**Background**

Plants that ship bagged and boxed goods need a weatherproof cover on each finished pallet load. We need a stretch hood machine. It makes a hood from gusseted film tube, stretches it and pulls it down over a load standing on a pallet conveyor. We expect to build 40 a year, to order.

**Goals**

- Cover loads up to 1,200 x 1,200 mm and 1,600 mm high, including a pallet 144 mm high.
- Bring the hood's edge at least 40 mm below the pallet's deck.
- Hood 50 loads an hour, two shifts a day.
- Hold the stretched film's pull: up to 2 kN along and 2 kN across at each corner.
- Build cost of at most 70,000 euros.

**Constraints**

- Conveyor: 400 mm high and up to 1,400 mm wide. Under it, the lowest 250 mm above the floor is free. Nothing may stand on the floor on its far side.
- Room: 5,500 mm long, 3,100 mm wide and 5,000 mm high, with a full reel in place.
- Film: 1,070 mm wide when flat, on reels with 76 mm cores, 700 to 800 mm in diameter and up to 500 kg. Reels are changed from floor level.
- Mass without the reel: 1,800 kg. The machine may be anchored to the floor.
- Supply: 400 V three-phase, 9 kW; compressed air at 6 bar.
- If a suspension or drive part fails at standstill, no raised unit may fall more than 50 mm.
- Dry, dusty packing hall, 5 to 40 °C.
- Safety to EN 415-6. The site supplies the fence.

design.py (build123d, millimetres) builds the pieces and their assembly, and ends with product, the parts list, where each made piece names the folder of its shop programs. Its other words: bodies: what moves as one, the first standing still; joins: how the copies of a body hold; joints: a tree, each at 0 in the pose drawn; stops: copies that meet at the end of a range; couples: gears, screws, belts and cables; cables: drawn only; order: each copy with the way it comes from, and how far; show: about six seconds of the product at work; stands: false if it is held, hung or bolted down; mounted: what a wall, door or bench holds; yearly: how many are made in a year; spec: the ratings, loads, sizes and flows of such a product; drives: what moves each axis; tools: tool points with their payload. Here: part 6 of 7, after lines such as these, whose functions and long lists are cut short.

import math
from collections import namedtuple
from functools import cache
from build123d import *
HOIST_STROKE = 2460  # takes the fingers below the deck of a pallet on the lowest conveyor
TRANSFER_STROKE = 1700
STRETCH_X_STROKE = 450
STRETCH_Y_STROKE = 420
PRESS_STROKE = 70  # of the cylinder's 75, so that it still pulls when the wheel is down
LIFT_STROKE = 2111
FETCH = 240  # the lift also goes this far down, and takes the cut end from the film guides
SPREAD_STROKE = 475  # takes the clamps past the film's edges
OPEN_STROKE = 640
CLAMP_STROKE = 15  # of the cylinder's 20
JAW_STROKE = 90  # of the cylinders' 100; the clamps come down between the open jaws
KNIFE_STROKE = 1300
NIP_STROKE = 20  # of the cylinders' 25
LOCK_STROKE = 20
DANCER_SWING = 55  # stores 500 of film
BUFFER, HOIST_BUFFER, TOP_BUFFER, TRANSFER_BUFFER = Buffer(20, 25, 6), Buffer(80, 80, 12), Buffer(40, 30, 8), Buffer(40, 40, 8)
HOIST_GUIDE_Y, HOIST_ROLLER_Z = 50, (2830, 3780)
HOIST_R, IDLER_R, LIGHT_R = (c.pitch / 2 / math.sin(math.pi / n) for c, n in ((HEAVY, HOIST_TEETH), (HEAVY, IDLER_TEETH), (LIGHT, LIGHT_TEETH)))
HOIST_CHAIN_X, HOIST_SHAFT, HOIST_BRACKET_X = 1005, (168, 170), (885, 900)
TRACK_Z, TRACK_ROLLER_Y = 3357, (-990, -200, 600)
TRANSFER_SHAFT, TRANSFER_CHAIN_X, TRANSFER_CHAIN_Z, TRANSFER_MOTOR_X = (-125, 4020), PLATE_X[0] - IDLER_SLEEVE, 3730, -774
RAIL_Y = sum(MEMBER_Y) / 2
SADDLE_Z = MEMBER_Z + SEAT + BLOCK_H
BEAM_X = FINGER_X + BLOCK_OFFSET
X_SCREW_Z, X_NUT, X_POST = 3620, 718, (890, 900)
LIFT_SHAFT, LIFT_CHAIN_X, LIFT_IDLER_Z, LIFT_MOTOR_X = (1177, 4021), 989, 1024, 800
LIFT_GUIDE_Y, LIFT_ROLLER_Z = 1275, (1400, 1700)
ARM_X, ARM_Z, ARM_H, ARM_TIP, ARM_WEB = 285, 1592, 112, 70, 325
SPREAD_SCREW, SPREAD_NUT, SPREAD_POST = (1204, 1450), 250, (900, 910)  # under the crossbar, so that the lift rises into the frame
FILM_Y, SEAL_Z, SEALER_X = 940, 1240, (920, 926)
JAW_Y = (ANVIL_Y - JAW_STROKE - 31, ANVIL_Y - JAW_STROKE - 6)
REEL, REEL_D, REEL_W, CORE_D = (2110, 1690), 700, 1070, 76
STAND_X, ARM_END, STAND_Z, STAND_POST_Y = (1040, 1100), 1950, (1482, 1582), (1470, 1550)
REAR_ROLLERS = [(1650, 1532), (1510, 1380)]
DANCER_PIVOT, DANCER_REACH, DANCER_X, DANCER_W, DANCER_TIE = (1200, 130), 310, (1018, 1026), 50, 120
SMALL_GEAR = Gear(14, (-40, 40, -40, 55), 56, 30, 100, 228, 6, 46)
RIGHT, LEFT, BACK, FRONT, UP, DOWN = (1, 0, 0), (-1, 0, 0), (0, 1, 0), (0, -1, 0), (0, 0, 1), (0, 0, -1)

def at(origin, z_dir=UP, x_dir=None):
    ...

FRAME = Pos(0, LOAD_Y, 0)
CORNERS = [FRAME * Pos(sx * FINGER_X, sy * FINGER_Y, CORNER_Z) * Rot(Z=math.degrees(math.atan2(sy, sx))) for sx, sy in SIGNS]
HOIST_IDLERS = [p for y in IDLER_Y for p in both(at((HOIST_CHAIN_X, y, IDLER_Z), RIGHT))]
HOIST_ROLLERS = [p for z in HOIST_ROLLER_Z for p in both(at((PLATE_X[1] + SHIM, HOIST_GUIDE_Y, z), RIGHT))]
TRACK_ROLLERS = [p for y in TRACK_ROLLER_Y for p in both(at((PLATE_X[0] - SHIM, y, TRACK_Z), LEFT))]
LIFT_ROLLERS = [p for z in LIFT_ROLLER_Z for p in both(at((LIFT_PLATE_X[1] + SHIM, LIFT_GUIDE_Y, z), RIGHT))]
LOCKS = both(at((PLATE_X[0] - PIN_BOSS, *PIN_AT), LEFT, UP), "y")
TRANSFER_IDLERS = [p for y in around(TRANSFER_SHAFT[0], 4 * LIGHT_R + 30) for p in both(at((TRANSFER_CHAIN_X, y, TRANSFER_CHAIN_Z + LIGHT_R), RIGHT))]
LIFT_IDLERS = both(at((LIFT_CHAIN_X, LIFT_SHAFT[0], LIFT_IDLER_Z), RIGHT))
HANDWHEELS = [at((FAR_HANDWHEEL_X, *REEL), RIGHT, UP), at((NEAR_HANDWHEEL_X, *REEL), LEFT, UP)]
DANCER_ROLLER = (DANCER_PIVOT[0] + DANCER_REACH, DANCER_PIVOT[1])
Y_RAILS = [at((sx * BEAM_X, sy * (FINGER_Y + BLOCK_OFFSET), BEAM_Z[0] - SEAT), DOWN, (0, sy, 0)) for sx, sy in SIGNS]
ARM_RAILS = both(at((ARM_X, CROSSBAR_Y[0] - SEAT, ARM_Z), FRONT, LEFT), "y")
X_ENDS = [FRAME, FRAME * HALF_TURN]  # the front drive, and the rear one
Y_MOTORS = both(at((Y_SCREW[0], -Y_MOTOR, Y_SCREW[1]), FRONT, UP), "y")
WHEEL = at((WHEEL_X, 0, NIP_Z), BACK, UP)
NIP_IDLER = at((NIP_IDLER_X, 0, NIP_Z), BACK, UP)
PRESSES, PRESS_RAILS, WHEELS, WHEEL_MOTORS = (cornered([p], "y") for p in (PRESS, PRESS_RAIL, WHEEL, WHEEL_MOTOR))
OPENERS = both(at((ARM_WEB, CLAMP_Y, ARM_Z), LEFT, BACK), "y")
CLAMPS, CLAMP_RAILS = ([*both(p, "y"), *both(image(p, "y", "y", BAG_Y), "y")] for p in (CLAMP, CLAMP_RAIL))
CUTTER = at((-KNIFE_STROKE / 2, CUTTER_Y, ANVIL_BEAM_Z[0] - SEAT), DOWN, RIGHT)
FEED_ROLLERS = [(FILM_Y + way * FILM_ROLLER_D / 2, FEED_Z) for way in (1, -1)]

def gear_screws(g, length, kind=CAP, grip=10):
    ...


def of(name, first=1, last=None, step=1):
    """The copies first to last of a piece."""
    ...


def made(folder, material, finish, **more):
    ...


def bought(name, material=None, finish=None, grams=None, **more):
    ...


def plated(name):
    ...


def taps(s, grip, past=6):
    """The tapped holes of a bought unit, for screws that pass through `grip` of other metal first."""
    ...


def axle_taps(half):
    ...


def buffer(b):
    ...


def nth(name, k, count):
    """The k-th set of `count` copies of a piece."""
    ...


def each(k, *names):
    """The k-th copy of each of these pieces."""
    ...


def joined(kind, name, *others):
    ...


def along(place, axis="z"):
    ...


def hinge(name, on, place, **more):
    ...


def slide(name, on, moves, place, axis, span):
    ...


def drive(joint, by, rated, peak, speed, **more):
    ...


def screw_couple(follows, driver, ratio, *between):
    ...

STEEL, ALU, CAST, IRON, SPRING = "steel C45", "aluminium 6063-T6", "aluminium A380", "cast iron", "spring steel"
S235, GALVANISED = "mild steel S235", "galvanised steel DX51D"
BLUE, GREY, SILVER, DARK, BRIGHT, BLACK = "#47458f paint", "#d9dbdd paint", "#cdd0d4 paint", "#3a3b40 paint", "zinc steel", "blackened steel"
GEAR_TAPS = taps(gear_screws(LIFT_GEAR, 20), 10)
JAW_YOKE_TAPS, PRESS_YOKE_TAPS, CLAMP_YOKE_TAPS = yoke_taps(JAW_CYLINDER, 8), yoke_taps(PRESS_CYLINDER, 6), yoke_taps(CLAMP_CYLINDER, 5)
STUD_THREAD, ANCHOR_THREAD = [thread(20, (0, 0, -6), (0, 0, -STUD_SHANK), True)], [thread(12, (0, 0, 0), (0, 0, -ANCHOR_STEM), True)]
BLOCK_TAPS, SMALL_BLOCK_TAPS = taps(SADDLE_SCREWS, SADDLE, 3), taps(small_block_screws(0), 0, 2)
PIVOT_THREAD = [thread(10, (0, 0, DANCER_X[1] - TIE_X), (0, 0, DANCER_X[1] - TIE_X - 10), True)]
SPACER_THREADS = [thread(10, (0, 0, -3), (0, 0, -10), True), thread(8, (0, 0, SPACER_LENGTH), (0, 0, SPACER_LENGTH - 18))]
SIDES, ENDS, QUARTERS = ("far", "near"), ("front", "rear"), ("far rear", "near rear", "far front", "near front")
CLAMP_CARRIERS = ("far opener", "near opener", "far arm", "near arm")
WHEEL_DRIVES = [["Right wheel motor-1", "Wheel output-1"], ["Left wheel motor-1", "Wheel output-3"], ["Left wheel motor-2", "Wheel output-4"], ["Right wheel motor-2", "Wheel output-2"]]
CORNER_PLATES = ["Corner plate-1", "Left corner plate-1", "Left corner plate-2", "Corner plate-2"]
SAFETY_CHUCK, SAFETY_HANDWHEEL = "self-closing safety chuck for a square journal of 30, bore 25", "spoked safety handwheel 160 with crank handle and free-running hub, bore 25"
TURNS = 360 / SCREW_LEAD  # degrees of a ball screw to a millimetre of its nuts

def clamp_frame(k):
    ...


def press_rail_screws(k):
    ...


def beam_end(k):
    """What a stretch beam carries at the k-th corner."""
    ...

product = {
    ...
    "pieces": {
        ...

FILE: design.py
        "Press cylinder": bought("compact air cylinder 25 x 75 with floating coupling and reed switches", ALU, BRIGHT),
        "Press yoke": bought("compact air cylinder 25 x 75 with floating coupling and reed switches", STEEL, BRIGHT, threads=PRESS_YOKE_TAPS),
        "Press screw": plated("ISO4762 M5x50"),
        "Press rail": bought("ball rail guide 20, 160 long", STEEL, BRIGHT),
        "Press block": bought("ball rail guide 20, 160 long", STEEL, BRIGHT, threads=SMALL_BLOCK_TAPS),
        "Carrier bridge": made("carrier_bridge", S235, BRIGHT),
        "Bridge screw": plated("ISO4762 M5x16"),
        "Carrier head": made("carrier_head", S235, BRIGHT),
        "Motor ear": made("motor_ear", S235, BRIGHT),
        "Guard ear": made("guard_ear", S235, BRIGHT),
        "Right wheel motor": bought("worm geared motor 400 V 0.18 kW, 15:1, with shrink disc clamp", CAST, BRIGHT, 5000, threads=taps(gear_screws(SMALL_GEAR, 20), 10)),
        "Wheel output": bought("worm geared motor 400 V 0.18 kW, 15:1, with shrink disc clamp", STEEL, BRIGHT),
        "Left wheel motor": bought("worm geared motor 400 V 0.18 kW, 15:1, with shrink disc clamp", CAST, BRIGHT, 5000, threads=taps(gear_screws(SMALL_GEAR, 20), 10)),
        "Wheel motor screw": plated("ISO7380 M6x16"),
        "Wheel hub": made("wheel_hub", ALU, "aluminium"),
        "Tyre": bought("rubber tyre 130 x 40, 60 Shore A", "rubber NR", "grey rubber"),
        "Wheel shaft": made("wheel_shaft", STEEL, "steel"),
        "Small pin": bought("spring pin ISO 8752 4 x 30", SPRING, BLACK),
        "Carrier screw": plated("ISO4762 M6x16"),
        "Y screw": bought("ball screw 25 x 20, right and left hand, 1811 long", STEEL, BRIGHT),
        "Y nut": bought("ball screw 25 x 20, right and left hand, 1811 long", STEEL, BRIGHT),
        "Saddle screw": plated("ISO4762 M8x30"),
        "Y motor": bought("servo motor 400 V 0.75 kW with 7:1 planetary gearhead, brake and absolute encoder", CAST, DARK, 6500),
        "Y output": bought("servo motor 400 V 0.75 kW with 7:1 planetary gearhead, brake and absolute encoder", STEEL, BRIGHT),
        "Y motor screw": plated("ISO4762 M6x16"),
        "Y coupling": bought("backlash-free jaw coupling 40 x 66 with two clamp hubs, bores 20", ALU, "aluminium"),
        "X screw": bought("ball screw 25 x 20, right and left hand, 1774 long", STEEL, BRIGHT),
        "X nut": bought("ball screw 25 x 20, right and left hand, 1774 long", STEEL, BRIGHT),
        "X motor": bought("servo motor 400 V 0.75 kW with 7:1 hypoid gearhead, brake, absolute encoder and shrink disc clamp", CAST, DARK, 7500, threads=GEAR_TAPS),
        "X output": bought("servo motor 400 V 0.75 kW with 7:1 hypoid gearhead, brake, absolute encoder and shrink disc clamp", STEEL, BRIGHT),
        "Nose wall": made("nose_wall", S235, DARK),
        "Loop post": made("loop_post", S235, DARK),
        "Nose screw": plated("ISO7380 M6x16"),
        "Front gusset": made("front_gusset", S235, GREY),
        "Anchor lug": made("anchor_lug", S235, BRIGHT),
        "Rear gusset": made("rear_gusset", S235, BRIGHT),
        "Tensioner lug": made("tensioner_lug", S235, BRIGHT),
        "Frame gusset screw": plated("ISO7380 M8x20"),
        "Chain anchor": bought("chain anchor bolt M12", STEEL, BRIGHT, threads=ANCHOR_THREAD),
        "Nose front": made("nose_front", S235, GREY),
        "Frame terminal box": bought("terminal box 600 x 200 with 64 terminals, 400 V 10 A, and valve manifold 24 V 6 W", ALU, BRIGHT, 6000),
        "Nose floor": made("nose_floor", S235, GREY),
        "Nose side": made("nose_side", S235, GREY),
        "Nose tab": made("nose_tab", S235, GREY),
        "Nose rim": made("nose_rim", S235, GREY),
        "Nose lid": made("nose_lid", S235, GREY),
        "Nose probe rod": made("nose_probe_rod", S235, GREY),
        "Standoff": bought("STANDOFF M3x8"),
        "Nose tab screw": plated("ISO4762 M6x10"),
        "Sensor board": made("sensor_board", "FR4", "green plastic"),
        "Board screw": plated("ISO4762 M3x6"),
        "Board box lug": made("board_box_lug", S235, GREY),
        "Board box": made("board_box", S235, GREY),
        "Board box screw": plated("ISO7380 M4x8"),
        "Loop tray": made("loop_tray", S235, BRIGHT),
        "Loop wall": made("loop_wall", S235, BRIGHT),
        "Loop screw": plated("ISO7380 M6x16"),
        "Frame dog": made("frame_dog", S235, BRIGHT),
        "Dog screw": plated("ISO4762 M8x55"),
        "Film roller axle": bought("idler roller 80 x 2056", STEEL, BRIGHT, threads=axle_taps(STAND_X[0])),
        "Film roller": bought("idler roller 80 x 2056", ALU, BRIGHT),
        "Film roller screw": plated("ISO4762 M10x20"),
        "Dancer arm": made("dancer_arm", S235, SILVER),
        "Dancer tie": made("dancer_tie", S235, SILVER),
        "Dancer bush": bought("flanged plain bearing 12 x 14 x 9", "sintered bronze", "bronze"),
        "Dancer roller axle": bought("idler roller 80 x 2012", STEEL, BRIGHT, threads=axle_taps(DANCER_X[0])),
        "Dancer roller": bought("idler roller 80 x 2012", ALU, BRIGHT),
        "Dancer sensor": bought("inclination sensor 24 V 1 W, 4 to 20 mA", ALU, DARK, 120),
        "Dancer pivot": bought("shoulder screw 12 x 12, M10", STEEL, BRIGHT, threads=PIVOT_THREAD),
        "Dancer stop": plated("ISO4762 M8x10"),
        "Guard rail": made("guard_rail", ALU, "black anodised aluminium"),
        "Guard rail screw": plated("ISO7380 M6x16"),
        "Rear guard": made("rear_guard", "PC", "#8b8f96 plastic"),
        "Guard washer": bought("large washer ISO 7093 M6", STEEL, BRIGHT),
        "Guard screw": plated("ISO7380 M6x20"),
        "Reel bearing screw": plated("ISO4762 M10x25"),
        "Reel motor": bought("helical bevel geared motor 400 V 0.75 kW, 25:1, with encoder and shrink disc clamp", CAST, BRIGHT, 15000, threads=GEAR_TAPS),
        "Reel output": bought("helical bevel geared motor 400 V 0.75 kW, 25:1, with encoder and shrink disc clamp", STEEL, BRIGHT),
        "Near spindle": made("near_spindle", "hardened shaft steel", "steel"),
        "Far spindle": made("far_spindle", "hardened shaft steel", "steel"),
        "Chuck": bought(SAFETY_CHUCK, STEEL, BRIGHT),
        "Chuck ring": bought(SAFETY_CHUCK, STEEL, BRIGHT),
        "Handwheel hub": bought(SAFETY_HANDWHEEL, STEEL, BRIGHT),
        "Handwheel": bought(SAFETY_HANDWHEEL, ALU, DARK),
        "Mandrel": bought("air expanding shaft for 76 cores, with square journals of 30", ALU, BRIGHT),
        "Film reel": bought("reel of gusseted stretch hood film, 700 x 1070", "LDPE", "#d5f1fa plastic", prop=True),
        "Rear skin": made("rear_skin", S235, BLUE),
        "Skin strip": made("skin_strip", ALU, "aluminium"),
        "Skin screw": plated("ISO7380 M6x16"),
        "Far skin": made("far_skin", S235, BLUE),
        "Far bulge": made("far_bulge", S235, BLUE),
        "Recess": made("recess", S235, BLUE),
        "Near skin": made("near_skin", S235, BLUE),
        "Near bulge": made("near_bulge", S235, BLUE),
        "Near recess": made("near_recess", S235, BLUE),
        "Hatch": made("hatch", S235, BLUE),
        "Gusset": made("gusset", S235, BLUE),
        "Gusset screw": plated("ISO7380 M6x16"),
        "Name plate": made("name_plate", S235, "white paint"),
        "Post facing": made("post_facing", S235, SILVER),
        "Photocell rod": made("photocell_rod", S235, SILVER),
        "Facing screw": plated("ISO7380 M6x16"),
        "Upper edge guard": made("upper_edge_guard", ALU, "black anodised aluminium"),
        "Lower edge guard": made("lower_edge_guard", ALU, "aluminium"),
        "Edge guard screw": plated("ISO7380 M6x20"),
        "Edge bracket": made("edge_bracket", S235, BRIGHT),
        "Edge bracket screw": plated("ISO4762 M6x20"),
        "Pallet sensor": bought("laser photocell 24 V 2 W in a shield with rod clamp", ALU, BRIGHT, 600),
        "Near pallet sensor": bought("laser photocell 24 V 2 W in a shield with rod clamp, left hand", ALU, BRIGHT, 600),
        "Terminal box": bought("terminal box with industrial sockets, 400 V 32 A", ALU, BRIGHT, 1900),
        "Valve terminal": bought("air regulator and valve terminal 24 V 12 W", ALU, DARK, 1300),
        "Cheek spacer": made("cheek_spacer", "free-cutting steel 11SMnPb30", BRIGHT, threads=SPACER_THREADS),
        "Far cheek": made("far_cheek", S235, BLUE),
        "Near cheek": made("near_cheek", S235, BLUE),
        "Cheek top": made("cheek_top", S235, BLUE),
        "Cheek screw": plated("ISO7380 M8x16"),
        "Transfer buffer": buffer(TRANSFER_BUFFER),
        "Track roller stud": bought("combined roller bearing 63.5 on a short M20 stud, with eccentric-set axial roller", STEEL, BRIGHT, threads=STUD_THREAD),
        "Track roller": bought("combined roller bearing 63.5 on a short M20 stud, with eccentric-set axial roller", STEEL, BRIGHT),
        "Roller shim": bought("pack of steel shim rings 21 x 40, each 0.1 to 1 thick", SPRING, "steel"),
    },
    "bodies": {
        "stand": ["Front post-1"],
        "knife": ["Knife slider-1", "Blade-1", *of("Blade screw", 1, 2)],
        "seal jaw": ["Seal jaw-1", *of("Jaw yoke", 1, 2), *of("Seal jaw screw", 1, 4), "Seal strip-1"],
        "hoist shaft": ["Hoist output-1", "Hoist shaft-1", *of("Hoist bearing ring", 1, 2), *of("Set screw", 1, 2), *of("Hoist sprocket", 1, 2), *of("Hoist pin", 1, 2)],
        "nip carrier": ["Nip roller axle-1", *of("Nip yoke", 1, 2), *of("Feed roller screw", 2, 4, 2)],
        "lift": ["Crossbar-1", *of("Lift plate", 1, 2), *of("Rail seat", 1, 2), "Spread motor post-1", "Spread bearing post-1", "Earth stud-2", *of("Rail stop", 1, 4), "Lift cam-1",
            *of("Rivet nut", 183, 184), *of("Roller stud", 1, 4), *of("Roller shim", 1, 4), *of("Roller nut", 1, 4), "Junction box-1", *of("Box screw", 1, 2), *of("Chain clamp", 1, 2),
            *of("Chain comb", 1, 2), *of("Chain clamp screw", 1, 4), *of("Rail", 1, 2), *of("Rail screw", 1, 16), "Screw bearing-1", "Spread motor-1",
            *of("Spread motor screw", 1, 4), *of("Screw bearing screw", 1, 4)],
        **{f"{s} arm": [*each(k, "Rail block", "Arm root", "Arm fork", "Opening arm", "Arm flag", "Clamp seat", "Hose grommet", "Spread nut", "Opener cylinder"), *nth("Arm screw", k, 4),
            *nth("Ball nut screw", k, 2), *nth("Opener screw", k, 4), *nth("Opener nut", k, 4), *clamp_frame(k + 2)] for k, s in enumerate(SIDES, 1)},
        "spread screw": ["Spread screw-1", "Screw bearing ring-1", "Set screw-3", "Spread output-1"],
        **{f"{s} opener": [f"Opener slider-{k}", *clamp_frame(k)] for k, s in enumerate(SIDES, 1)},
        **{f"clamp {k}": [*each(k, "Clamp yoke", "Moving finger", "Finger screw", "Finger lug", "Clamp block"), *nth("Finger lug screw", k, 4), f"Clamp pad-{k + 4}"] for k in (1, 2, 3, 4)},
        "lift shaft": [*of("Lift output", 1, 2), "Lift shaft-1", *of("Light sprocket", 1, 2), *of("Shaft pin", 1, 2), *of("Shaft bearing ring", 1, 2), *of("Set screw", 4, 5)],
        "carriage": ["Carriage beam-1", *of("Carriage plate", 1, 2), "Carriage tie-1", "Transfer motor plate-1", *of("Chain lug", 1, 4), *of("Carriage rib", 1, 2),
            "Reflector lug-1", "Reflector rod-1", "Reflector-1", *of("Pin boss", 1, 4), *of("Buffer pad", 1, 2), *of("Top buffer", 1, 2), "Hoist cam-1", *of("Transfer sensor", 1, 2), *of("Sensor nut", 1, 2),
            *of("Cable saddle", 1, 2), *of("Sensor target", 1, 2), "Earth stud-3", *of("Transfer stop", 1, 2), *of("Transfer buffer", 1, 4),
            *of("Chain nut", 3, 10), *of("Chain nut", 15, 18), *of("Chain tensioner", 1, 4), *of("Roller stud", 5, 8), *of("Track roller stud", 1, 6), *of("Roller shim", 5, 14), *of("Roller nut", 5, 14),
            "Carriage terminal box-1", "Hose grommet-3", *of("Short box screw", 3, 4), *of("Lock cylinder", 1, 2), *of("Lock screw", 1, 8), "Transfer motor-1", *of("Gearbox screw", 5, 8),
            *of("Shaft bearing", 3, 4), *of("Transfer bearing screw", 1, 8), *of("Bearing nut", 9, 16), *of("Light idler sleeve", 3, 6), *of("Idler screw", 3, 6),
            *of("Cheek spacer", 1, 6), "Far cheek-1", "Near cheek-1", *of("Cheek top", 1, 2), *of("Cheek screw", 1, 6)],
        "transfer shaft": ["Transfer output-1", "Transfer shaft-1", *of("Light sprocket", 3, 4), *of("Shaft pin", 3, 4), *of("Shaft bearing ring", 3, 4),
            *of("Set screw", 6, 7)],
        "frame": ["Front member-1", *of("Frame web", 1, 2), "Rear member-1", *of("Frame track", 1, 2), "Frame box-1", "Near frame box-1", *of("Stretch rail seat", 1, 4),
            *of("Rail stop", 5, 12), *of("Track ramp", 1, 8), *of("Track screw", 1, 22), *of("Track nut", 1, 22),
            *of("X motor post", 1, 2), *of("X bearing post", 1, 2), *of("Frame cord post", 1, 2), *of("Probe rod", 1, 2), *of("Rivet nut", 185, 200),
            *of("Large rivet nut", 1, 12), *of("Stretch rail", 1, 4), *of("Rail screw", 17, 52), *of("Screw bearing", 6, 7), *of("X motor", 1, 2), *of("Gearbox screw", 9, 16),
            *of("Screw bearing screw", 21, 28), "Nose wall-1", *of("Loop post", 1, 2), "Earth stud-4", *of("Nose screw", 1, 10), *of("Front gusset", 1, 2),
            *of("Anchor lug", 1, 2), *of("Rear gusset", 1, 2), *of("Tensioner lug", 1, 2), *of("Frame gusset screw", 1, 12), *of("Chain anchor", 1, 2),
            *of("Chain nut", 11, 14), *of("Chain tensioner", 5, 6), *of("Photocell", 2, 4), "Frame terminal box-1", *of("Box screw", 7, 8), "Nose front-1", "Nose floor-1",
            *of("Nose side", 1, 2), *of("Nose tab", 1, 2), "Nose rim-1", "Nose lid-1", "Nose probe rod-1", *of("Standoff", 1, 4), *of("Hose grommet", 4, 7),
            "Cable grommet-7", *of("Nose tab screw", 1, 2), "Sensor board-1", *of("Board screw", 1, 4), *of("Board box lug", 1, 2), "Board box-1",
            *of("Board box screw", 1, 2), *of("Loop tray", 1, 2), *of("Loop wall", 1, 2), *of("Loop screw", 1, 4), *of("Frame dog", 1, 4), *of("Dog screw", 1, 8)],
        **{f"{s} beam": [*each(k, "Stretch beam", "Y motor plate", "Loop mast", "Beam cord post", "Cord stay", "Y motor"), *nth("Y motor screw", k, 4), *beam_end(k), *beam_end(k + 2)]
            for k, s in enumerate(SIDES, 1)},
        **{f"{q} corner": [CORNER_PLATES[k - 1], *each(k, "Corner fork", "Finger", "Finger back", "Finger shoe", "Nip axle", "Nip screw", "Nip nut", "Press cylinder", "Press rail", "Y nut"),
            *nth("Stretch block", k + 4, 2), *nth("Corner screw", k, 8), *nth("Press screw", k, 2), *press_rail_screws(k), *nth("Ball nut screw", k + 2, 2)] for k, q in enumerate(QUARTERS, 1)},
        **{f"{q} carrier": [*each(k, "Press yoke", "Press block", "Carrier head", "Carrier bridge", "Motor ear", "Guard ear", "Carrier screw"), WHEEL_DRIVES[k - 1][0],
            *nth("Wheel motor screw", k, 4), *nth("Bridge screw", k, 4)] for k, q in enumerate(QUARTERS, 1)},
        **{f"{q} wheel": [WHEEL_DRIVES[k - 1][1], *each(k, "Wheel hub", "Tyre", "Wheel shaft", "Small pin")] for k, q in enumerate(QUARTERS, 1)},
        "far y screw": ["Y screw-1", "Screw bearing ring-2", "Screw bearing ring-4", "Set screw-8", "Set screw-10", "Y output-1", "Y coupling-1"],
        "near y screw": ["Y screw-2", "Screw bearing ring-3", "Screw bearing ring-5", "Set screw-9", "Set screw-11", "Y output-2", "Y coupling-2"],
        "front x screw": ["X screw-1", "Screw bearing ring-6", "Set screw-12", "X output-1"],
        "rear x screw": ["X screw-2", "Screw bearing ring-7", "Set screw-13", "X output-2"],
        "reel": [*of("Shaft bearing ring", 5, 8), "Reel output-1", "Near spindle-1", "Far spindle-1", *of("Set screw", 14, 17), *of("Chuck", 1, 2),
            *of("Chuck ring", 1, 2), *of("Handwheel hub", 1, 2), *of("Shaft pin", 5, 8), "Mandrel-1", "Film reel-1"],
        "dancer": [*of("Dancer arm", 1, 2), "Dancer tie-1", *of("Dancer bush", 1, 2), "Dancer roller axle-1", *of("Film roller screw", 5, 6), "Dancer sensor-1", *of("Short box screw", 5, 6)],
        "far handwheel": ["Handwheel-1"], "near handwheel": ["Handwheel-2"],
        "feed drum": ["Feed motor drum-1"], "nip roller": ["Nip roller-1"], "lift roller 1": ["Roller-1"], "lift roller 2": ["Roller-2"], "lift roller 3": ["Roller-3"],
        "lift roller 4": ["Roller-4"], "far lift idler": ["Light idler-1"], "near lift idler": ["Light idler-2"], "hoist roller 1": ["Roller-5"],
        "hoist roller 2": ["Roller-6"], "hoist roller 3": ["Roller-7"], "hoist roller 4": ["Roller-8"], "track roller 1": ["Track roller-1"], "track roller 2": ["Track roller-2"],
        "track roller 3": ["Track roller-3"], "track roller 4": ["Track roller-4"], "track roller 5": ["Track roller-5"], "track roller 6": ["Track roller-6"],
        "far lock pin": ["Lock pin-1", "Lock bolt-1"], "near lock pin": ["Lock pin-2", "Lock bolt-2"], "hoist idler 1": ["Hoist idler-1"], "hoist idler 2": ["Hoist idler-2"],
        "hoist idler 3": ["Hoist idler-3"], "hoist idler 4": ["Hoist idler-4"], "far rear nip idler": ["Nip idler-1"], "near rear nip idler": ["Nip idler-2"],
        "far front nip idler": ["Nip idler-3"], "near front nip idler": ["Nip idler-4"], "transfer idler 1": ["Light idler-3"], "transfer idler 2": ["Light idler-4"],
        "transfer idler 3": ["Light idler-5"], "transfer idler 4": ["Light idler-6"], "film roller 1": ["Film roller-1"], "film roller 2": ["Film roller-2"],
        "dancer roller": ["Dancer roller-1"],
    },
    "joins": [
        ["Tie plate-1", "Rear tie-1", "weld"], ["Tie plate-2", "Rear tie-1", "weld"], ["Sealer cheek-1", "Rear tie-1", "weld"], ["Sealer cheek-2", "Rear tie-1", "weld"],
        *joined("weld", "Jaw beam-1", *of("Sealer cheek", 1, 2)), *joined("weld", "Anvil beam-1", *of("Sealer cheek", 1, 2)), ["Jaw seat-1", "Jaw beam-1", "weld"],
        ["Jaw seat-2", "Jaw beam-1", "weld"], ["Knife seat-1", "Anvil beam-1", "weld"], ["Knife seat-2", "Anvil beam-1", "weld"],
        ["Drum lug-1", "Sealer cheek-1", "weld"], ["Drum lug-2", "Sealer cheek-2", "weld"], ["Table arm-1", "Sealer cheek-1", "weld"],
        ["Table arm-2", "Sealer cheek-2", "weld"], *joined("weld", "Table bar-1", *of("Table arm", 1, 2)), *joined("weld", "Table bar-2", *of("Table arm", 1, 2)),
        *joined("weld", "Table sheet-1", *of("Table arm", 1, 2)), *joined("weld", "Table sheet-2", *of("Table arm", 1, 2)), ["Rivet nut-1", "Rear tie-1", "crimp"],
        ["Rivet nut-2", "Rear tie-1", "crimp"], ["Rivet nut-3", "Rear tie-1", "crimp"], ["Rivet nut-4", "Rear tie-1", "crimp"], ["Seal strip-1", "Seal jaw-1", "glue"],
        ["Tie plate-3", "Front tie-1", "weld"], ["Tie plate-4", "Front tie-1", "weld"], ["Hoist motor plate-1", "Front tie-1", "weld"],
        ["Hoist bearing plate-1", "Front tie-1", "weld"], ["Hoist bearing plate-2", "Front tie-1", "weld"], ["Box shelf-1", "Front tie-1", "weld"],
        ["Tee post-1", "Front tie-1", "weld"], ["Tee bar-1", "Tee post-1", "weld"], ["Sensor stalk-1", "Tee bar-1", "weld"], ["Rivet nut-5", "Front tie-1", "crimp"],
        ["Rivet nut-6", "Front tie-1", "crimp"], ["Rivet nut-7", "Front tie-1", "crimp"], ["Rivet nut-8", "Front tie-1", "crimp"],
        *joined("press", "Hoist pin-1", "Hoist shaft-1", "Hoist sprocket-1"), *joined("press", "Hoist pin-2", "Hoist shaft-1", "Hoist sprocket-2"),
        ["Hoist output-1", "Hoist shaft-1", "clamp"], ["Photocell-1", "Sensor stalk-1", "clamp"], ["Base web-1", "Far base channel-1", "weld"],
        ["Base web-2", "Base channel-1", "weld"], *joined("weld", "Base cap-1", "Far base channel-1", "Base web-1"),
        *joined("weld", "Base cap-2", "Base channel-1", "Base web-2"), *joined("weld", "Leg plate-1", "Far base channel-1", "Base web-1"),
        *joined("weld", "Leg plate-2", "Base channel-1", "Base web-2"), ["Leg lug-1", "Leg plate-1", "weld"], ["Leg lug-2", "Leg plate-2", "weld"],
        ["Foot bracket-1", "Base web-1", "weld"], ["Foot bracket-2", "Base web-2", "weld"], ["Foot bracket-3", "Base web-1", "weld"],
        ["Foot bracket-4", "Base web-2", "weld"], *joined("weld", "Foot rib-1", "Base web-1", "Foot bracket-1"),
        *joined("weld", "Foot rib-2", "Base web-2", "Foot bracket-2"), *joined("weld", "Front post-1", "Far base channel-1", "Base web-1"),
        *joined("weld", "Rear post-1", "Far base channel-1", "Base web-1"), *joined("weld", "Front stud-1", "Far base channel-1", "Base web-1"),
        *joined("weld", "Rear stud-1", "Far base channel-1", "Base web-1"), *joined("weld", "Middle rung-1", "Front stud-1", "Rear stud-1"),
        *joined("weld", "Upper rung-1", "Front stud-1", "Rear stud-1"), *joined("weld", "Far top beam-1", "Front post-1", "Rear post-1", "Front stud-1", "Rear stud-1"),
        *joined("weld", "Near front post-1", "Base channel-1", "Base web-2"), *joined("weld", "Near rear post-1", "Base channel-1", "Base web-2"),
        *joined("weld", "Near front stud-1", "Base channel-1", "Base web-2"), *joined("weld", "Near rear stud-1", "Base channel-1", "Base web-2"),
        *joined("weld", "Near middle rung-1", "Near front stud-1", "Near rear stud-1"), *joined("weld", "Near upper rung-1", "Near front stud-1", "Near rear stud-1"),
        *joined("weld", "Near top beam-1", "Near front post-1", "Near rear post-1", "Near front stud-1", "Near rear stud-1"),
        *joined("weld", "Rung-1", "Front stud-1", "Rear stud-1"), *joined("weld", "Rung-2", "Near front stud-1", "Near rear stud-1"),
        ["Top cap-1", "Far top beam-1", "weld"], ["Top cap-2", "Near top beam-1", "weld"], ["Top cap-3", "Far top beam-1", "weld"],
        ["Top cap-4", "Near top beam-1", "weld"], ["Hoist guide-1", "Front post-1", "weld"], ["Hoist guide-2", "Near front post-1", "weld"],
        ["Lift guide-1", "Rear post-1", "weld"], ["Lift guide-2", "Near rear post-1", "weld"], ["Stop plate-1", "Lift guide-1", "weld"],
        ["Stop plate-2", "Lift guide-2", "weld"], ["Safety rack-1", "Hoist guide-1", "weld"], ["Safety rack-2", "Hoist guide-2", "weld"], ["Idler plate-1", "Rear post-1", "weld"],
        ["Idler plate-2", "Near rear post-1", "weld"], ["Reel arm-1", "Rear post-1", "weld"], ["Reel arm-2", "Near rear post-1", "weld"],
        ["Reel arm cap-1", "Reel arm-1", "weld"], ["Reel arm cap-2", "Reel arm-2", "weld"], ["Reel tie-1", "Base cap-1", "weld"], ["Reel tie-2", "Base cap-2", "weld"],
        *joined("weld", "Reel post-1", "Reel arm-1", "Reel tie-1"), *joined("weld", "Reel post-2", "Reel arm-2", "Reel tie-2"),
        *joined("weld", "Reel brace-1", "Reel arm-1", "Reel post-1"), *joined("weld", "Reel brace-2", "Reel arm-2", "Reel post-2"),
        *joined("weld", "Reel stub-1", "Reel arm-1", "Reel arm cap-1"), *joined("weld", "Reel stub-2", "Reel arm-2", "Reel arm cap-2"),
        ["Reel shelf-1", "Reel stub-1", "weld"], ["Reel shelf-2", "Reel stub-2", "weld"], ["Spindle housing-1", "Reel shelf-1", "weld"],
        ["Spindle housing-2", "Reel shelf-2", "weld"], ["Housing cap-1", "Spindle housing-1", "weld"], ["Housing cap-2", "Spindle housing-2", "weld"],
        *joined("weld", "Torque plate-1", "Reel arm-2", "Reel arm cap-2"), ["Earth stud-1", "Base web-1", "weld"], ["Rivet nut-9", "Far base channel-1", "crimp"],
        ["Rivet nut-10", "Far base channel-1", "crimp"], ["Rivet nut-11", "Far top beam-1", "crimp"], ["Rivet nut-12", "Far top beam-1", "crimp"],
        ["Rivet nut-13", "Front post-1", "crimp"], ["Rivet nut-14", "Front post-1", "crimp"], ["Rivet nut-15", "Rear post-1", "crimp"],
        ["Rivet nut-16", "Rear post-1", "crimp"], ["Rivet nut-17", "Rear post-1", "crimp"], ["Rivet nut-18", "Rear post-1", "crimp"],
        ["Rivet nut-19", "Rear post-1", "crimp"], ["Rivet nut-20", "Rear post-1", "crimp"], ["Rivet nut-21", "Rear post-1", "crimp"],
        ["Rivet nut-22", "Rear post-1", "crimp"], ["Rivet nut-23", "Rear post-1", "crimp"], ["Rivet nut-24", "Rear post-1", "crimp"],
        ["Rivet nut-25", "Rear post-1", "crimp"], ["Rivet nut-26", "Rear post-1", "crimp"], ["Rivet nut-27", "Rear post-1", "crimp"],
        ["Rivet nut-28", "Rear post-1", "crimp"], ["Rivet nut-29", "Rear post-1", "crimp"], ["Rivet nut-30", "Rear stud-1", "crimp"],
        ["Rivet nut-31", "Rear stud-1", "crimp"], ["Rivet nut-32", "Rear stud-1", "crimp"], ["Rivet nut-33", "Rear stud-1", "crimp"],
        ["Rivet nut-34", "Rear stud-1", "crimp"], ["Rivet nut-35", "Rear stud-1", "crimp"], ["Rivet nut-36", "Rear stud-1", "crimp"],
        ["Rivet nut-37", "Front post-1", "crimp"], ["Rivet nut-38", "Front post-1", "crimp"], ["Rivet nut-39", "Front post-1", "crimp"],
        ["Rivet nut-40", "Front post-1", "crimp"], ["Rivet nut-41", "Front post-1", "crimp"], ["Rivet nut-42", "Front post-1", "crimp"],
        ["Rivet nut-43", "Front post-1", "crimp"], ["Rivet nut-44", "Front post-1", "crimp"], ["Rivet nut-45", "Front stud-1", "crimp"],
        ["Rivet nut-46", "Front stud-1", "crimp"], ["Rivet nut-47", "Front stud-1", "crimp"], ["Rivet nut-48", "Front stud-1", "crimp"],
        ["Rivet nut-49", "Front stud-1", "crimp"], ["Rivet nut-50", "Front stud-1", "crimp"], ["Rivet nut-51", "Front stud-1", "crimp"],
        ["Rivet nut-52", "Front stud-1", "crimp"], ["Rivet nut-53", "Rear stud-1", "crimp"], ["Rivet nut-54", "Rear stud-1", "crimp"],
        ["Rivet nut-55", "Rear stud-1", "crimp"], ["Rivet nut-56", "Rear stud-1", "crimp"], ["Rivet nut-57", "Rear stud-1", "crimp"],
        ["Rivet nut-58", "Middle rung-1", "crimp"], ["Rivet nut-59", "Upper rung-1", "crimp"], ["Rivet nut-60", "Middle rung-1", "crimp"],
        ["Rivet nut-61", "Upper rung-1", "crimp"], ["Rivet nut-62", "Front post-1", "crimp"], ["Rivet nut-63", "Front post-1", "crimp"],
        ["Rivet nut-64", "Front post-1", "crimp"], ["Rivet nut-65", "Front stud-1", "crimp"], ["Rivet nut-66", "Front stud-1", "crimp"],
        ["Rivet nut-67", "Front stud-1", "crimp"], ["Rivet nut-68", "Far top beam-1", "crimp"], ["Rivet nut-69", "Far top beam-1", "crimp"],
        ["Rivet nut-70", "Far top beam-1", "crimp"], ["Rivet nut-71", "Far top beam-1", "crimp"], ["Rivet nut-72", "Far top beam-1", "crimp"],
        ["Rivet nut-73", "Front post-1", "crimp"], ["Rivet nut-74", "Front post-1", "crimp"], ["Rivet nut-75", "Front post-1", "crimp"],
        ["Rivet nut-76", "Front stud-1", "crimp"], ["Rivet nut-77", "Front stud-1", "crimp"], ["Rivet nut-78", "Front stud-1", "crimp"],
        ["Rivet nut-79", "Middle rung-1", "crimp"], ["Rivet nut-80", "Far top beam-1", "crimp"], ["Rivet nut-81", "Middle rung-1", "crimp"],
        ["Rivet nut-82", "Far top beam-1", "crimp"], ["Rivet nut-83", "Rear stud-1", "crimp"], ["Rivet nut-84", "Rear stud-1", "crimp"],
        ["Rivet nut-85", "Rear stud-1", "crimp"], ["Rivet nut-86", "Front post-1", "crimp"], ["Rivet nut-87", "Front post-1", "crimp"],
        ["Rivet nut-88", "Front post-1", "crimp"], ["Rivet nut-89", "Front post-1", "crimp"], ["Rivet nut-90", "Front post-1", "crimp"],

        ["Rivet nut-91", "Front post-1", "crimp"], ["Rivet nut-92", "Front post-1", "crimp"], ["Rivet nut-93", "Front post-1", "crimp"],
        ["Rivet nut-94", "Rear post-1", "crimp"], ["Rivet nut-95", "Rear post-1", "crimp"], ["Rivet nut-96", "Rear post-1", "crimp"],
        ["Rivet nut-97", "Near rear post-1", "crimp"], ["Rivet nut-98", "Near rear post-1", "crimp"], ["Rivet nut-99", "Near rear post-1", "crimp"],
        ["Rivet nut-100", "Near rear post-1", "crimp"], ["Rivet nut-101", "Near rear post-1", "crimp"], ["Rivet nut-102", "Near rear post-1", "crimp"],
        ["Rivet nut-103", "Near rear post-1", "crimp"], ["Rivet nut-104", "Near rear post-1", "crimp"], ["Rivet nut-105", "Near rear post-1", "crimp"],
        ["Rivet nut-106", "Near rear post-1", "crimp"], ["Rivet nut-107", "Near rear post-1", "crimp"], ["Rivet nut-108", "Near rear post-1", "crimp"],
        ["Rivet nut-109", "Near rear post-1", "crimp"], ["Rivet nut-110", "Near rear post-1", "crimp"], ["Rivet nut-111", "Near rear post-1", "crimp"],
        ["Rivet nut-112", "Near rear stud-1", "crimp"], ["Rivet nut-113", "Near rear stud-1", "crimp"], ["Rivet nut-114", "Near rear stud-1", "crimp"],
        ["Rivet nut-115", "Near rear stud-1", "crimp"], ["Rivet nut-116", "Near rear stud-1", "crimp"], ["Rivet nut-117", "Near rear stud-1", "crimp"],
        ["Rivet nut-118", "Near rear stud-1", "crimp"], ["Rivet nut-119", "Near front post-1", "crimp"], ["Rivet nut-120", "Near front post-1", "crimp"],
        ["Rivet nut-121", "Near front post-1", "crimp"], ["Rivet nut-122", "Near front post-1", "crimp"], ["Rivet nut-123", "Near front post-1", "crimp"],
        ["Rivet nut-124", "Near front post-1", "crimp"], ["Rivet nut-125", "Near front post-1", "crimp"], ["Rivet nut-126", "Near front post-1", "crimp"],
        ["Rivet nut-127", "Near front stud-1", "crimp"], ["Rivet nut-128", "Near front stud-1", "crimp"], ["Rivet nut-129", "Near front stud-1", "crimp"],
        ["Rivet nut-130", "Near front stud-1", "crimp"], ["Rivet nut-131", "Near front stud-1", "crimp"], ["Rivet nut-132", "Near front stud-1", "crimp"],
        ["Rivet nut-133", "Near front stud-1", "crimp"], ["Rivet nut-134", "Near front stud-1", "crimp"], ["Rivet nut-135", "Near rear stud-1", "crimp"],
        ["Rivet nut-136", "Near rear stud-1", "crimp"], ["Rivet nut-137", "Near rear stud-1", "crimp"], ["Rivet nut-138", "Near rear stud-1", "crimp"],
        ["Rivet nut-139", "Near rear stud-1", "crimp"], ["Rivet nut-140", "Near middle rung-1", "crimp"], ["Rivet nut-141", "Near upper rung-1", "crimp"],
        ["Rivet nut-142", "Near middle rung-1", "crimp"], ["Rivet nut-143", "Near upper rung-1", "crimp"], ["Rivet nut-144", "Near front post-1", "crimp"],
        ["Rivet nut-145", "Near front post-1", "crimp"], ["Rivet nut-146", "Near front post-1", "crimp"], ["Rivet nut-147", "Near front stud-1", "crimp"],
        ["Rivet nut-148", "Near front stud-1", "crimp"], ["Rivet nut-149", "Near front stud-1", "crimp"], ["Rivet nut-150", "Near top beam-1", "crimp"],
        ["Rivet nut-151", "Near top beam-1", "crimp"], ["Rivet nut-152", "Near top beam-1", "crimp"], ["Rivet nut-153", "Near top beam-1", "crimp"],
        ["Rivet nut-154", "Near top beam-1", "crimp"], ["Rivet nut-155", "Near front post-1", "crimp"], ["Rivet nut-156", "Near front post-1", "crimp"],
        ["Rivet nut-157", "Near front post-1", "crimp"], ["Rivet nut-158", "Near front stud-1", "crimp"], ["Rivet nut-159", "Near front stud-1", "crimp"],
        ["Rivet nut-160", "Near front stud-1", "crimp"], ["Rivet nut-161", "Near middle rung-1", "crimp"], ["Rivet nut-162", "Near top beam-1", "crimp"],
        ["Rivet nut-163", "Near middle rung-1", "crimp"], ["Rivet nut-164", "Near top beam-1", "crimp"], ["Rivet nut-165", "Near rear stud-1", "crimp"],
        ["Rivet nut-166", "Near rear stud-1", "crimp"], ["Rivet nut-167", "Near rear stud-1", "crimp"], ["Rivet nut-168", "Near front post-1", "crimp"],
        ["Rivet nut-169", "Near front post-1", "crimp"], ["Rivet nut-170", "Near front post-1", "crimp"], ["Rivet nut-171", "Near front post-1", "crimp"],
        ["Rivet nut-172", "Near front post-1", "crimp"], ["Rivet nut-173", "Near front post-1", "crimp"], ["Rivet nut-174", "Near front post-1", "crimp"],
        ["Rivet nut-175", "Near front post-1", "crimp"], ["Rivet nut-176", "Near rear post-1", "crimp"], ["Rivet nut-177", "Near rear post-1", "crimp"],
        ["Rivet nut-178", "Near rear post-1", "crimp"], ["Rivet nut-179", "Far top beam-1", "crimp"], ["Rivet nut-180", "Far top beam-1", "crimp"],
        ["Rivet nut-181", "Near top beam-1", "crimp"], ["Rivet nut-182", "Near top beam-1", "crimp"], ["Cable grommet-1", "Far base channel-1", "press"],
        ["Cable grommet-2", "Far base channel-1", "press"], ["Cable grommet-3", "Far top beam-1", "press"], ["Cable grommet-4", "Far top beam-1", "press"],
        ["Cable entry-1", "Base web-1", "press"], ["Cable grommet-5", "Column liner-1", "press"], ["Cable grommet-6", "Column liner-2", "press"],
        ["Lift plate-1", "Crossbar-1", "weld"], ["Lift plate-2", "Crossbar-1", "weld"], ["Rail seat-1", "Crossbar-1", "weld"], ["Rail seat-2", "Crossbar-1", "weld"],
        ["Spread motor post-1", "Crossbar-1", "weld"], ["Spread bearing post-1", "Crossbar-1", "weld"], ["Earth stud-2", "Crossbar-1", "weld"],
        ["Rivet nut-183", "Crossbar-1", "crimp"], ["Rivet nut-184", "Crossbar-1", "crimp"], ["Lift cam-1", "Lift plate-2", "weld"],
        ["Arm fork-1", "Arm root-1", "weld"], ["Arm fork-2", "Arm root-2", "weld"], ["Opening arm-1", "Arm root-1", "weld"], ["Opening arm-2", "Arm root-2", "weld"],
        ["Arm flag-1", "Opening arm-1", "weld"], ["Arm flag-2", "Opening arm-2", "weld"], ["Clamp seat-1", "Opening arm-1", "weld"],
        ["Clamp seat-2", "Opening arm-2", "weld"], ["Hose grommet-1", "Opening arm-1", "press"], ["Hose grommet-2", "Opening arm-2", "press"],
        ["Spread output-1", "Spread screw-1", "clamp"], ["Fixed finger-1", "Clamp base-1", "weld"], ["Fixed finger-2", "Clamp base-2", "weld"],
        ["Fixed finger-3", "Clamp base-3", "weld"], ["Fixed finger-4", "Clamp base-4", "weld"], ["Clamp pad-1", "Fixed finger-1", "glue"],
        ["Clamp pad-2", "Fixed finger-2", "glue"], ["Clamp pad-3", "Fixed finger-3", "glue"], ["Clamp pad-4", "Fixed finger-4", "glue"],
        ["Clamp pad-5", "Moving finger-1", "glue"], ["Clamp pad-6", "Moving finger-2", "glue"], ["Clamp pad-7", "Moving finger-3", "glue"],
        ["Clamp pad-8", "Moving finger-4", "glue"], ["Top rear plate-1", "Top rear tie-1", "weld"], ["Top rear plate-2", "Top rear tie-1", "weld"],
        ["Lift motor plate-1", "Top rear tie-1", "weld"], ["Lift motor plate-2", "Top rear tie-1", "weld"], ["Stop plate-3", "Top rear plate-1", "weld"], ["Stop plate-4", "Top rear plate-2", "weld"],
        *joined("press", "Shaft pin-1", "Lift shaft-1", "Light sprocket-1"), *joined("press", "Shaft pin-2", "Lift shaft-1", "Light sprocket-2"),
        ["Lift output-1", "Lift shaft-1", "clamp"], ["Lift output-2", "Lift shaft-1", "clamp"], ["Carriage plate-1", "Carriage beam-1", "weld"],
        ["Carriage plate-2", "Carriage beam-1", "weld"], *joined("weld", "Carriage tie-1", *of("Carriage plate", 1, 2)),
        ["Transfer motor plate-1", "Carriage beam-1", "weld"], ["Chain lug-1", "Carriage plate-1", "weld"], ["Chain lug-2", "Carriage plate-2", "weld"],
        ["Chain lug-3", "Carriage plate-1", "weld"], ["Chain lug-4", "Carriage plate-2", "weld"], ["Carriage rib-1", "Carriage plate-1", "weld"],
        ["Carriage rib-2", "Carriage plate-2", "weld"], ["Pin boss-1", "Carriage plate-1", "weld"], ["Pin boss-2", "Carriage plate-2", "weld"],
        ["Cable saddle-1", "Carriage plate-1", "weld"], ["Cable saddle-2", "Carriage plate-2", "weld"], ["Sensor target-1", "Carriage plate-1", "weld"],
        ["Sensor target-2", "Carriage plate-2", "weld"], ["Earth stud-3", "Carriage plate-1", "weld"], ["Transfer stop-1", "Carriage plate-1", "weld"],
        ["Transfer stop-2", "Carriage plate-2", "weld"], ["Hose grommet-3", "Carriage plate-1", "press"],
        *joined("press", "Shaft pin-3", "Transfer shaft-1", "Light sprocket-3"), *joined("press", "Shaft pin-4", "Transfer shaft-1", "Light sprocket-4"),
        ["Transfer output-1", "Transfer shaft-1", "clamp"], ["Top tie plate-1", "Top tie-1", "weld"], ["Top tie plate-2", "Top tie-1", "weld"],
        ["Top tie lip-1", "Top tie-1", "weld"], ["Frame web-1", "Front member-1", "weld"], ["Frame web-2", "Front member-1", "weld"],
        *joined("weld", "Rear member-1", *of("Frame web", 1, 2)), ["Frame track-1", "Frame web-1", "weld"], ["Frame track-2", "Frame web-2", "weld"],
        ["Frame box-1", "Frame web-1", "weld"], ["Near frame box-1", "Frame web-2", "weld"], ["Stretch rail seat-1", "Rear member-1", "weld"],
        ["Stretch rail seat-2", "Rear member-1", "weld"], ["Stretch rail seat-3", "Front member-1", "weld"], ["Stretch rail seat-4", "Front member-1", "weld"],
        *joined("weld", "X motor post-1", "Front member-1", "Frame web-1"), *joined("weld", "X motor post-2", "Frame web-2", "Rear member-1"),
        *joined("weld", "X bearing post-1", "Front member-1", "Frame web-2"), *joined("weld", "X bearing post-2", "Frame web-1", "Rear member-1"),
        ["Frame cord post-1", "Rear member-1", "weld"], ["Frame cord post-2", "Front member-1", "weld"], ["Probe rod-1", "Front member-1", "weld"],
        ["Probe rod-2", "Front member-1", "weld"], ["Rivet nut-185", "Front member-1", "crimp"], ["Rivet nut-186", "Front member-1", "crimp"],
        ["Rivet nut-187", "Front member-1", "crimp"], ["Rivet nut-188", "Front member-1", "crimp"], ["Rivet nut-189", "Front member-1", "crimp"],
        ["Rivet nut-190", "Front member-1", "crimp"], ["Rivet nut-191", "Front member-1", "crimp"], ["Rivet nut-192", "Front member-1", "crimp"],
        ["Rivet nut-193", "Front member-1", "crimp"], ["Rivet nut-194", "Front member-1", "crimp"], ["Large rivet nut-1", "Frame box-1", "crimp"],
        ["Large rivet nut-2", "Frame box-1", "crimp"], ["Large rivet nut-3", "Frame box-1", "crimp"], ["Large rivet nut-4", "Near frame box-1", "crimp"],
        ["Large rivet nut-5", "Near frame box-1", "crimp"], ["Large rivet nut-6", "Near frame box-1", "crimp"], ["Large rivet nut-7", "Frame box-1", "crimp"],
        ["Large rivet nut-8", "Frame box-1", "crimp"], ["Large rivet nut-9", "Frame box-1", "crimp"], ["Large rivet nut-10", "Near frame box-1", "crimp"],
        ["Large rivet nut-11", "Near frame box-1", "crimp"], ["Large rivet nut-12", "Near frame box-1", "crimp"], ["Beam end-1", "Stretch beam-1", "weld"],
        ["Beam end-2", "Stretch beam-2", "weld"], ["Beam end-3", "Stretch beam-1", "weld"], ["Beam end-4", "Stretch beam-2", "weld"], ["Saddle-1", "Beam end-1", "weld"],
        ["Saddle-2", "Beam end-2", "weld"], ["Saddle-3", "Beam end-3", "weld"], ["Saddle-4", "Beam end-4", "weld"], ["Saddle fork-1", "Saddle-1", "weld"],
        ["Saddle fork-2", "Saddle-2", "weld"], ["Saddle fork-3", "Saddle-3", "weld"], ["Saddle fork-4", "Saddle-4", "weld"], ["Stretch rail seat-5", "Stretch beam-1", "weld"],
        ["Stretch rail seat-6", "Stretch beam-2", "weld"], ["Stretch rail seat-7", "Stretch beam-1", "weld"], ["Stretch rail seat-8", "Stretch beam-2", "weld"],
        *joined("weld", "Y motor plate-1", "Saddle-3", "Saddle fork-3"), *joined("weld", "Y motor plate-2", "Saddle-4", "Saddle fork-4"),
        ["Loop mast-1", "Stretch beam-1", "weld"], ["Loop mast-2", "Stretch beam-2", "weld"], ["Beam cord post-1", "Stretch beam-1", "weld"],
        ["Beam cord post-2", "Stretch beam-2", "weld"],
        *[j for k, base in enumerate(CORNER_PLATES, 1) for j in joined("weld", base, *each(k, "Corner fork", "Finger", "Finger back"))],
        ["Finger shoe-1", "Finger-1", "weld"],
        ["Finger shoe-2", "Finger-2", "weld"], ["Finger shoe-3", "Finger-3", "weld"], ["Finger shoe-4", "Finger-4", "weld"], ["Motor ear-1", "Carrier head-1", "weld"],
        ["Motor ear-2", "Carrier head-2", "weld"], ["Motor ear-3", "Carrier head-3", "weld"], ["Motor ear-4", "Carrier head-4", "weld"],
        ["Guard ear-1", "Carrier head-1", "weld"], ["Guard ear-2", "Carrier head-2", "weld"], ["Guard ear-3", "Carrier head-3", "weld"],
        ["Guard ear-4", "Carrier head-4", "weld"], ["Tyre-1", "Wheel hub-1", "glue"], ["Tyre-2", "Wheel hub-2", "glue"], ["Tyre-3", "Wheel hub-3", "glue"],
        ["Tyre-4", "Wheel hub-4", "glue"],
        *[j for k in (1, 2, 3, 4) for j in joined("press", *each(k, "Small pin", "Wheel hub", "Wheel shaft"))],
        *[[output, f"Wheel shaft-{k}", "clamp"] for k, (_, output) in enumerate(WHEEL_DRIVES, 1)],
        *[j for k in (1, 2) for j in joined("clamp", *each(k, "Y coupling", "Y screw", "Y output"))], *[[*each(k, "X output", "X screw"), "clamp"] for k in (1, 2)],
        ["Loop post-1", "Nose wall-1", "weld"], ["Loop post-2", "Nose wall-1", "weld"],
        ["Earth stud-4", "Nose wall-1", "weld"], ["Rivet nut-195", "Nose wall-1", "crimp"], ["Rivet nut-196", "Nose wall-1", "crimp"],
        ["Rivet nut-197", "Nose wall-1", "crimp"], ["Rivet nut-198", "Nose wall-1", "crimp"], ["Rivet nut-199", "Nose floor-1", "crimp"],
        ["Rivet nut-200", "Nose floor-1", "crimp"], ["Anchor lug-1", "Front gusset-1", "weld"], ["Anchor lug-2", "Front gusset-2", "weld"],
        ["Tensioner lug-1", "Rear gusset-1", "weld"], ["Tensioner lug-2", "Rear gusset-2", "weld"], ["Photocell-2", "Probe rod-1", "clamp"],
        ["Photocell-3", "Probe rod-2", "clamp"], ["Nose floor-1", "Nose front-1", "weld"], *joined("weld", "Nose side-1", "Nose front-1", "Nose floor-1"),
        *joined("weld", "Nose side-2", "Nose front-1", "Nose floor-1"), ["Nose tab-1", "Nose side-1", "weld"], ["Nose tab-2", "Nose side-2", "weld"],
        *joined("weld", "Nose rim-1", "Nose front-1", *of("Nose side", 1, 2)), *joined("weld", "Nose lid-1", "Nose side-2", "Nose rim-1"),
        ["Nose probe rod-1", "Nose floor-1", "weld"], ["Standoff-1", "Nose front-1", "press"], ["Standoff-2", "Nose front-1", "press"],
        ["Standoff-3", "Nose front-1", "press"], ["Standoff-4", "Nose front-1", "press"], ["Hose grommet-4", "Nose front-1", "press"],
        ["Hose grommet-5", "Nose front-1", "press"], ["Hose grommet-6", "Nose front-1", "press"], ["Hose grommet-7", "Nose front-1", "press"],
        ["Cable grommet-7", "Nose floor-1", "press"], ["Photocell-4", "Nose probe rod-1", "clamp"], ["Loop wall-1", "Loop tray-1", "weld"],
        ["Loop wall-2", "Loop tray-2", "weld"], *joined("press", "Shaft pin-5", "Far spindle-1", "Chuck-1"), *joined("press", "Shaft pin-6", "Near spindle-1", "Chuck-2"),
        *joined("press", "Shaft pin-7", "Far spindle-1", "Handwheel hub-1"), *joined("press", "Shaft pin-8", "Near spindle-1", "Handwheel hub-2"),
        ["Reel output-1", "Near spindle-1", "clamp"], ["Far bulge-1", "Far skin-1", "weld"], ["Recess-1", "Far skin-1", "weld"],
        ["Near bulge-1", "Near skin-1", "weld"], ["Near recess-1", "Near skin-1", "weld"], ["Name plate-1", "Far skin-1", "glue"],
        ["Name plate-2", "Near skin-1", "glue"], ["Photocell rod-1", "Post facing-1", "weld"], ["Photocell rod-2", "Post facing-2", "weld"],
        ["Pallet sensor-1", "Photocell rod-1", "clamp"], ["Near pallet sensor-1", "Photocell rod-2", "clamp"], ["Cheek top-1", "Far cheek-1", "weld"],
        ["Cheek top-2", "Near cheek-1", "weld"],
        *joined("weld", "Front tie-1", *of("Buffer post", 1, 2)), *[[*each(k, "Buffer cap", "Buffer post"), "weld"] for k in (1, 2)],
        *[j for k in (1, 2) for rib in (k + 2, k + 4) for j in joined("weld", f"Foot rib-{rib}", f"Base web-{k}", f"Foot bracket-{k + 2}")],
        *[[*each(k, "Dancer bracket", "Base web"), "weld"] for k in (1, 2)],
        *joined("weld", "Far top beam-1", *of("Axle boss", 1, 3, 2)), *joined("weld", "Near top beam-1", *of("Axle boss", 2, 4, 2)),
        *[j for k, seat in enumerate([*of("Rail seat", 1, 2), *of("Stretch rail seat", 1, 8)], 1) for j in joined("weld", seat, *nth("Rail stop", k, 2))],
        *[[*each(k, a, b), "weld"] for a, b in (("Finger lug", "Moving finger"), ("Finger back", "Finger"), ("Carrier bridge", "Carrier head")) for k in (1, 2, 3, 4)],
        *[j for k in (1, 2) for j in joined("weld", f"Carriage plate-{k}", f"Pin boss-{k + 2}", f"Buffer pad-{k}")], ["Hoist cam-1", "Carriage plate-2", "weld"],
        *[j for k in (1, 2) for ramp in of("Track ramp", k, 8, 2) for j in joined("weld", ramp, *each(k, "Frame web", "Frame track"))],
        *joined("weld", "Dancer tie-1", *of("Dancer arm", 1, 2)), *[[*each(k, "Dancer bush", "Dancer arm"), "press"] for k in (1, 2)],
        *[[nut, f"Guard rail-{k}", "crimp"] for k in (1, 2, 3) for nut in nth("Rivet nut", k + 50, 4)],
        *[[nut, f"Rung-{k}", "crimp"] for k in (1, 2) for nut in of("Rivet nut", 3 * k + 210, 3 * k + 212)],
        *[[strip, post, "glue"] for k, post in ((1, "Rear post-1"), (2, "Near rear post-1")) for strip in of("Skin strip", k, 4, 2)],
        *[j for k in (1, 2) for j in joined("weld", f"Tee gusset-{k}", "Tee post-1", "Tee bar-1")], *joined("weld", "Nose front-1", *of("Board box lug", 1, 2)),
        *[j for k in (1, 2) for j in joined("weld", *each(k, "Cord stay", "Stretch beam", "Beam cord post"))],
        *joined("weld", "Reflector lug-1", "Carriage tie-1", "Reflector rod-1"), ["Reflector-1", "Reflector rod-1", "clamp"],
    ],
    "joints": [  # each range is that of the axis alone: the controller also keeps the presses shut while the open frame travels, and lets the lift fetch only with the jaws open and the knife at an end
        slide("hoist", "stand", "carriage", Pos(0, HOIST_GUIDE_Y, TRACK_Z), UP, (-HOIST_STROKE, 0)),
        slide("transfer", "carriage", "frame", Pos(0, TRACK_ROLLER_Y[1], TRACK_Z), BACK, (0, TRANSFER_STROKE)),
        slide("stretch x", "frame", "far beam", FRAME * Pos(BEAM_X, 0, SADDLE_Z), LEFT, (0, STRETCH_X_STROKE)),
        slide("near beam", "frame", "near beam", FRAME * Pos(-BEAM_X, 0, SADDLE_Z), RIGHT, (0, STRETCH_X_STROKE)),
        slide("far stretch y", "far beam", "far front corner", FRAME * Y_RAILS[2], BACK, (0, STRETCH_Y_STROKE)),
        slide("near stretch y", "near beam", "near front corner", FRAME * Y_RAILS[3], BACK, (0, STRETCH_Y_STROKE)),
        *[slide(f"{s} rear corner", f"{s} beam", f"{s} rear corner", FRAME * rail, FRONT, (0, STRETCH_Y_STROKE)) for s, rail in zip(SIDES, Y_RAILS)],
        *[slide(f"{q} press", f"{q} corner", f"{q} carrier", rail, along(corner, "x"), (0, PRESS_STROKE)) for q, corner, rail in zip(QUARTERS, CORNERS, PRESS_RAILS)],
        *[hinge(f"{q} wheel", f"{q} carrier", corner * WHEEL) for q, corner in zip(QUARTERS, CORNERS)],
        *[hinge(f"{q} nip idler", f"{q} corner", corner * NIP_IDLER) for q, corner in zip(QUARTERS, CORNERS)],
        slide("film lift", "stand", "lift", Pos(0, LIFT_GUIDE_Y, ARM_Z), UP, (-FETCH, LIFT_STROKE)),
        slide("spread", "lift", "far arm", ARM_RAILS[0], RIGHT, (0, SPREAD_STROKE)),
        slide("near arm", "lift", "near arm", ARM_RAILS[1], LEFT, (0, SPREAD_STROKE)),
        *[slide(f"{s} opener", f"{s} arm", f"{s} opener", place, BACK, (0, OPEN_STROKE)) for s, place in zip(SIDES, OPENERS)],
        *[slide(f"clamp {k + 1}", CLAMP_CARRIERS[k], f"clamp {k + 1}", place, along(place, "x"), (-CLAMP_STROKE, 0)) for k, place in enumerate(CLAMP_RAILS)],
        slide("seal", "stand", "seal jaw", Pos(0, JAW_Y[0], SEAL_Z), BACK, (0, JAW_STROKE)),
        slide("knife", "stand", "knife", CUTTER, RIGHT, (0, KNIFE_STROKE)),
        hinge("reel", "stand", at((0, *REEL), RIGHT)),
        hinge("feed drum", "stand", at((0, *FEED_ROLLERS[0]), RIGHT)),
        slide("nip", "stand", "nip carrier", Pos(0, *FEED_ROLLERS[1]), BACK, (-NIP_STROKE, 0)),
        hinge("nip roller", "nip carrier", at((0, *FEED_ROLLERS[1]), RIGHT)),
        hinge("dancer", "stand", at((0, *DANCER_PIVOT), RIGHT), range=[0, DANCER_SWING], holds_by="load"),
        hinge("dancer roller", "dancer", at((0, *DANCER_ROLLER), RIGHT)),
        *[hinge(f"{s} handwheel", "reel", place) for s, place in zip(SIDES, HANDWHEELS)],
        *[slide(f"{s} lock", "carriage", f"{s} lock pin", place, along(place), (-LOCK_STROKE, 0)) for s, place in zip(SIDES, LOCKS)],
        hinge("hoist shaft", "stand", at((0, *HOIST_SHAFT), RIGHT)),
        hinge("transfer shaft", "carriage", at((0, *TRANSFER_SHAFT), RIGHT)),
        hinge("lift shaft", "stand", at((0, *LIFT_SHAFT), RIGHT)),
        hinge("spread screw", "lift", at((0, *SPREAD_SCREW), RIGHT)),
        *[hinge(f"{e} x screw", "frame", end * at((0, -RAIL_Y, X_SCREW_Z), RIGHT)) for e, end in zip(ENDS, X_ENDS)],
        *[hinge(f"{s} y screw", f"{s} beam", FRAME * place) for s, place in zip(SIDES, Y_MOTORS)],
        *[hinge(f"{s} lift idler", "stand", at(place.position, RIGHT)) for s, place in zip(SIDES, LIFT_IDLERS)],
        *[hinge(f"hoist idler {k}", "stand", place) for k, place in enumerate(HOIST_IDLERS, 1)],
        *[hinge(f"transfer idler {k}", "carriage", place) for k, place in enumerate(TRANSFER_IDLERS, 1)],
        *[hinge(f"hoist roller {k}", "carriage", place) for k, place in enumerate(HOIST_ROLLERS, 1)],
        *[hinge(f"track roller {k}", "carriage", place) for k, place in enumerate(TRACK_ROLLERS, 1)],
        *[hinge(f"lift roller {k}", "lift", place) for k, place in enumerate(LIFT_ROLLERS, 1)],
        *[hinge(f"film roller {k}", "stand", at((0, *p), RIGHT)) for k, p in enumerate(REAR_ROLLERS, 1)],
    ],
    "stops": [{"joint": "dancer", "at": angle, "between": ["Dancer arm-1", f"Dancer stop-{k}"]} for k, angle in enumerate((0, DANCER_SWING), 1)],
    "couples": [
        {"follows": "hoist shaft", "drive": "hoist", "ratio": -math.degrees(1 / HOIST_R), "between": ["Hoist sprocket-1", "Chain tensioner-3"]},
        {"follows": "transfer shaft", "drive": "transfer", "ratio": -math.degrees(1 / LIGHT_R), "between": ["Light sprocket-3", "Chain anchor-1"]},
        {"follows": "lift shaft", "drive": "film lift", "ratio": math.degrees(1 / LIGHT_R), "between": ["Light sprocket-1", "Chain clamp-1"], "belt": "Lift chain-1"},
        *[{"follows": f"{s} lift idler", "drive": "lift shaft", "between": [f"Light sprocket-{k}", f"Light idler-{k}"], "belt": f"Lift chain-{k}"} for k, s in enumerate(SIDES, 1)],
        {"follows": "nip roller", "drive": "feed drum", "between": ["Nip roller-1", "Feed motor drum-1"], "friction": True},
        screw_couple("front x screw", "stretch x", TURNS, "X screw-1", "X nut-3"),
        screw_couple("rear x screw", "stretch x", TURNS, "X screw-2", "X nut-1"),
        screw_couple("near beam", "front x screw", 1 / TURNS, "X nut-4", "X screw-1"),
        *[screw_couple(f"{s} y screw", f"{s} stretch y", TURNS, f"Y screw-{k}", f"Y nut-{k + 2}") for k, s in enumerate(SIDES, 1)],
        *[screw_couple(f"{s} rear corner", f"{s} y screw", 1 / TURNS, f"Y nut-{k}", f"Y screw-{k}") for k, s in enumerate(SIDES, 1)],
        screw_couple("spread screw", "spread", -TURNS, "Spread screw-1", "Spread nut-1"),
        screw_couple("near arm", "spread screw", -1 / TURNS, "Spread nut-2", "Spread screw-1"),
    ],
    "drives": [  # motor sizes and ratios
        drive("hoist", ["Hoist motor-1", "Hoist output-1"], 9100, 16000, 310, brake=True),  # 3 kW, 1440 rpm, 25:1, 95%
        drive("transfer", ["Transfer motor-1", "Transfer output-1"], 900, 1700, 495, brake=True),  # 0.55 kW, 1400 rpm, 12:1, 82%
        drive("stretch x", ["X motor-1", "X output-1"], 4400, 6000, 143, brake=True),  # the second motor, at the beams' other end, follows by its driver and is counted in
        *[drive(f"{s} stretch y", [f"Y motor-{k}", f"Y output-{k}"], 2250, 3000, 143, brake=True) for k, s in enumerate(SIDES, 1)],  # 2.4 N m, 7:1, lead 20, two nuts; the drivers limit the peak
        *[drive(f"{q} press", [f"Press cylinder-{k}", f"Press yoke-{k}"], 225, 245, 200) for k, q in enumerate(QUARTERS, 1)],  # at 6 bar, pulling
        *[drive(f"{q} wheel", parts, 14, 28, 560) for q, parts in zip(QUARTERS, WHEEL_DRIVES)],  # 0.18 kW, 1400 rpm, 15:1, 77%
        drive("film lift", ["Lift motor-1", "Lift output-1"], 1500, 2800, 395, brake=True),  # 0.37 kW, 1400 rpm, 15:1, 80%; the second motor, on the same inverter, is counted in
        drive("spread", ["Spread motor-1", "Spread output-1"], 700, 1400, 93, brake=True),  # 0.18 kW, 1400 rpm, 5:1, lead 20, two nuts
        *[drive(f"{s} opener", [f"Opener cylinder-{k}", f"Opener slider-{k}"], 260, 290, 300) for k, s in enumerate(SIDES, 1)],
        *[drive(f"clamp {k}", [f"Clamp cylinder-{k}", f"Clamp yoke-{k}"], 60, 68, 50) for k in (1, 2, 3, 4)],
        drive("seal", ["Jaw cylinder-1", "Jaw yoke-1"], 2100, 2350, 100),  # the second cylinder, on the same valve, is counted in
        drive("knife", ["Knife cylinder-1", "Knife slider-1"], 260, 290, 1000),
        drive("reel", ["Reel motor-1", "Reel output-1"], 120, 200, 336),  # 0.75 kW, 1400 rpm, 25:1, 95%
        drive("nip", ["Nip cylinder-1", "Nip yoke-1"], 540, 590, 100),  # the second cylinder, on the same valve, is counted in
        drive("feed drum", ["Feed motor axle-1", "Feed motor drum-1"], 9, 16, 715, brake=True),
        *[drive(f"{s} lock", [f"Lock cylinder-{k}", f"Lock pin-{k}"], 250, 300, 200) for k, s in enumerate(SIDES, 1)],
    ],
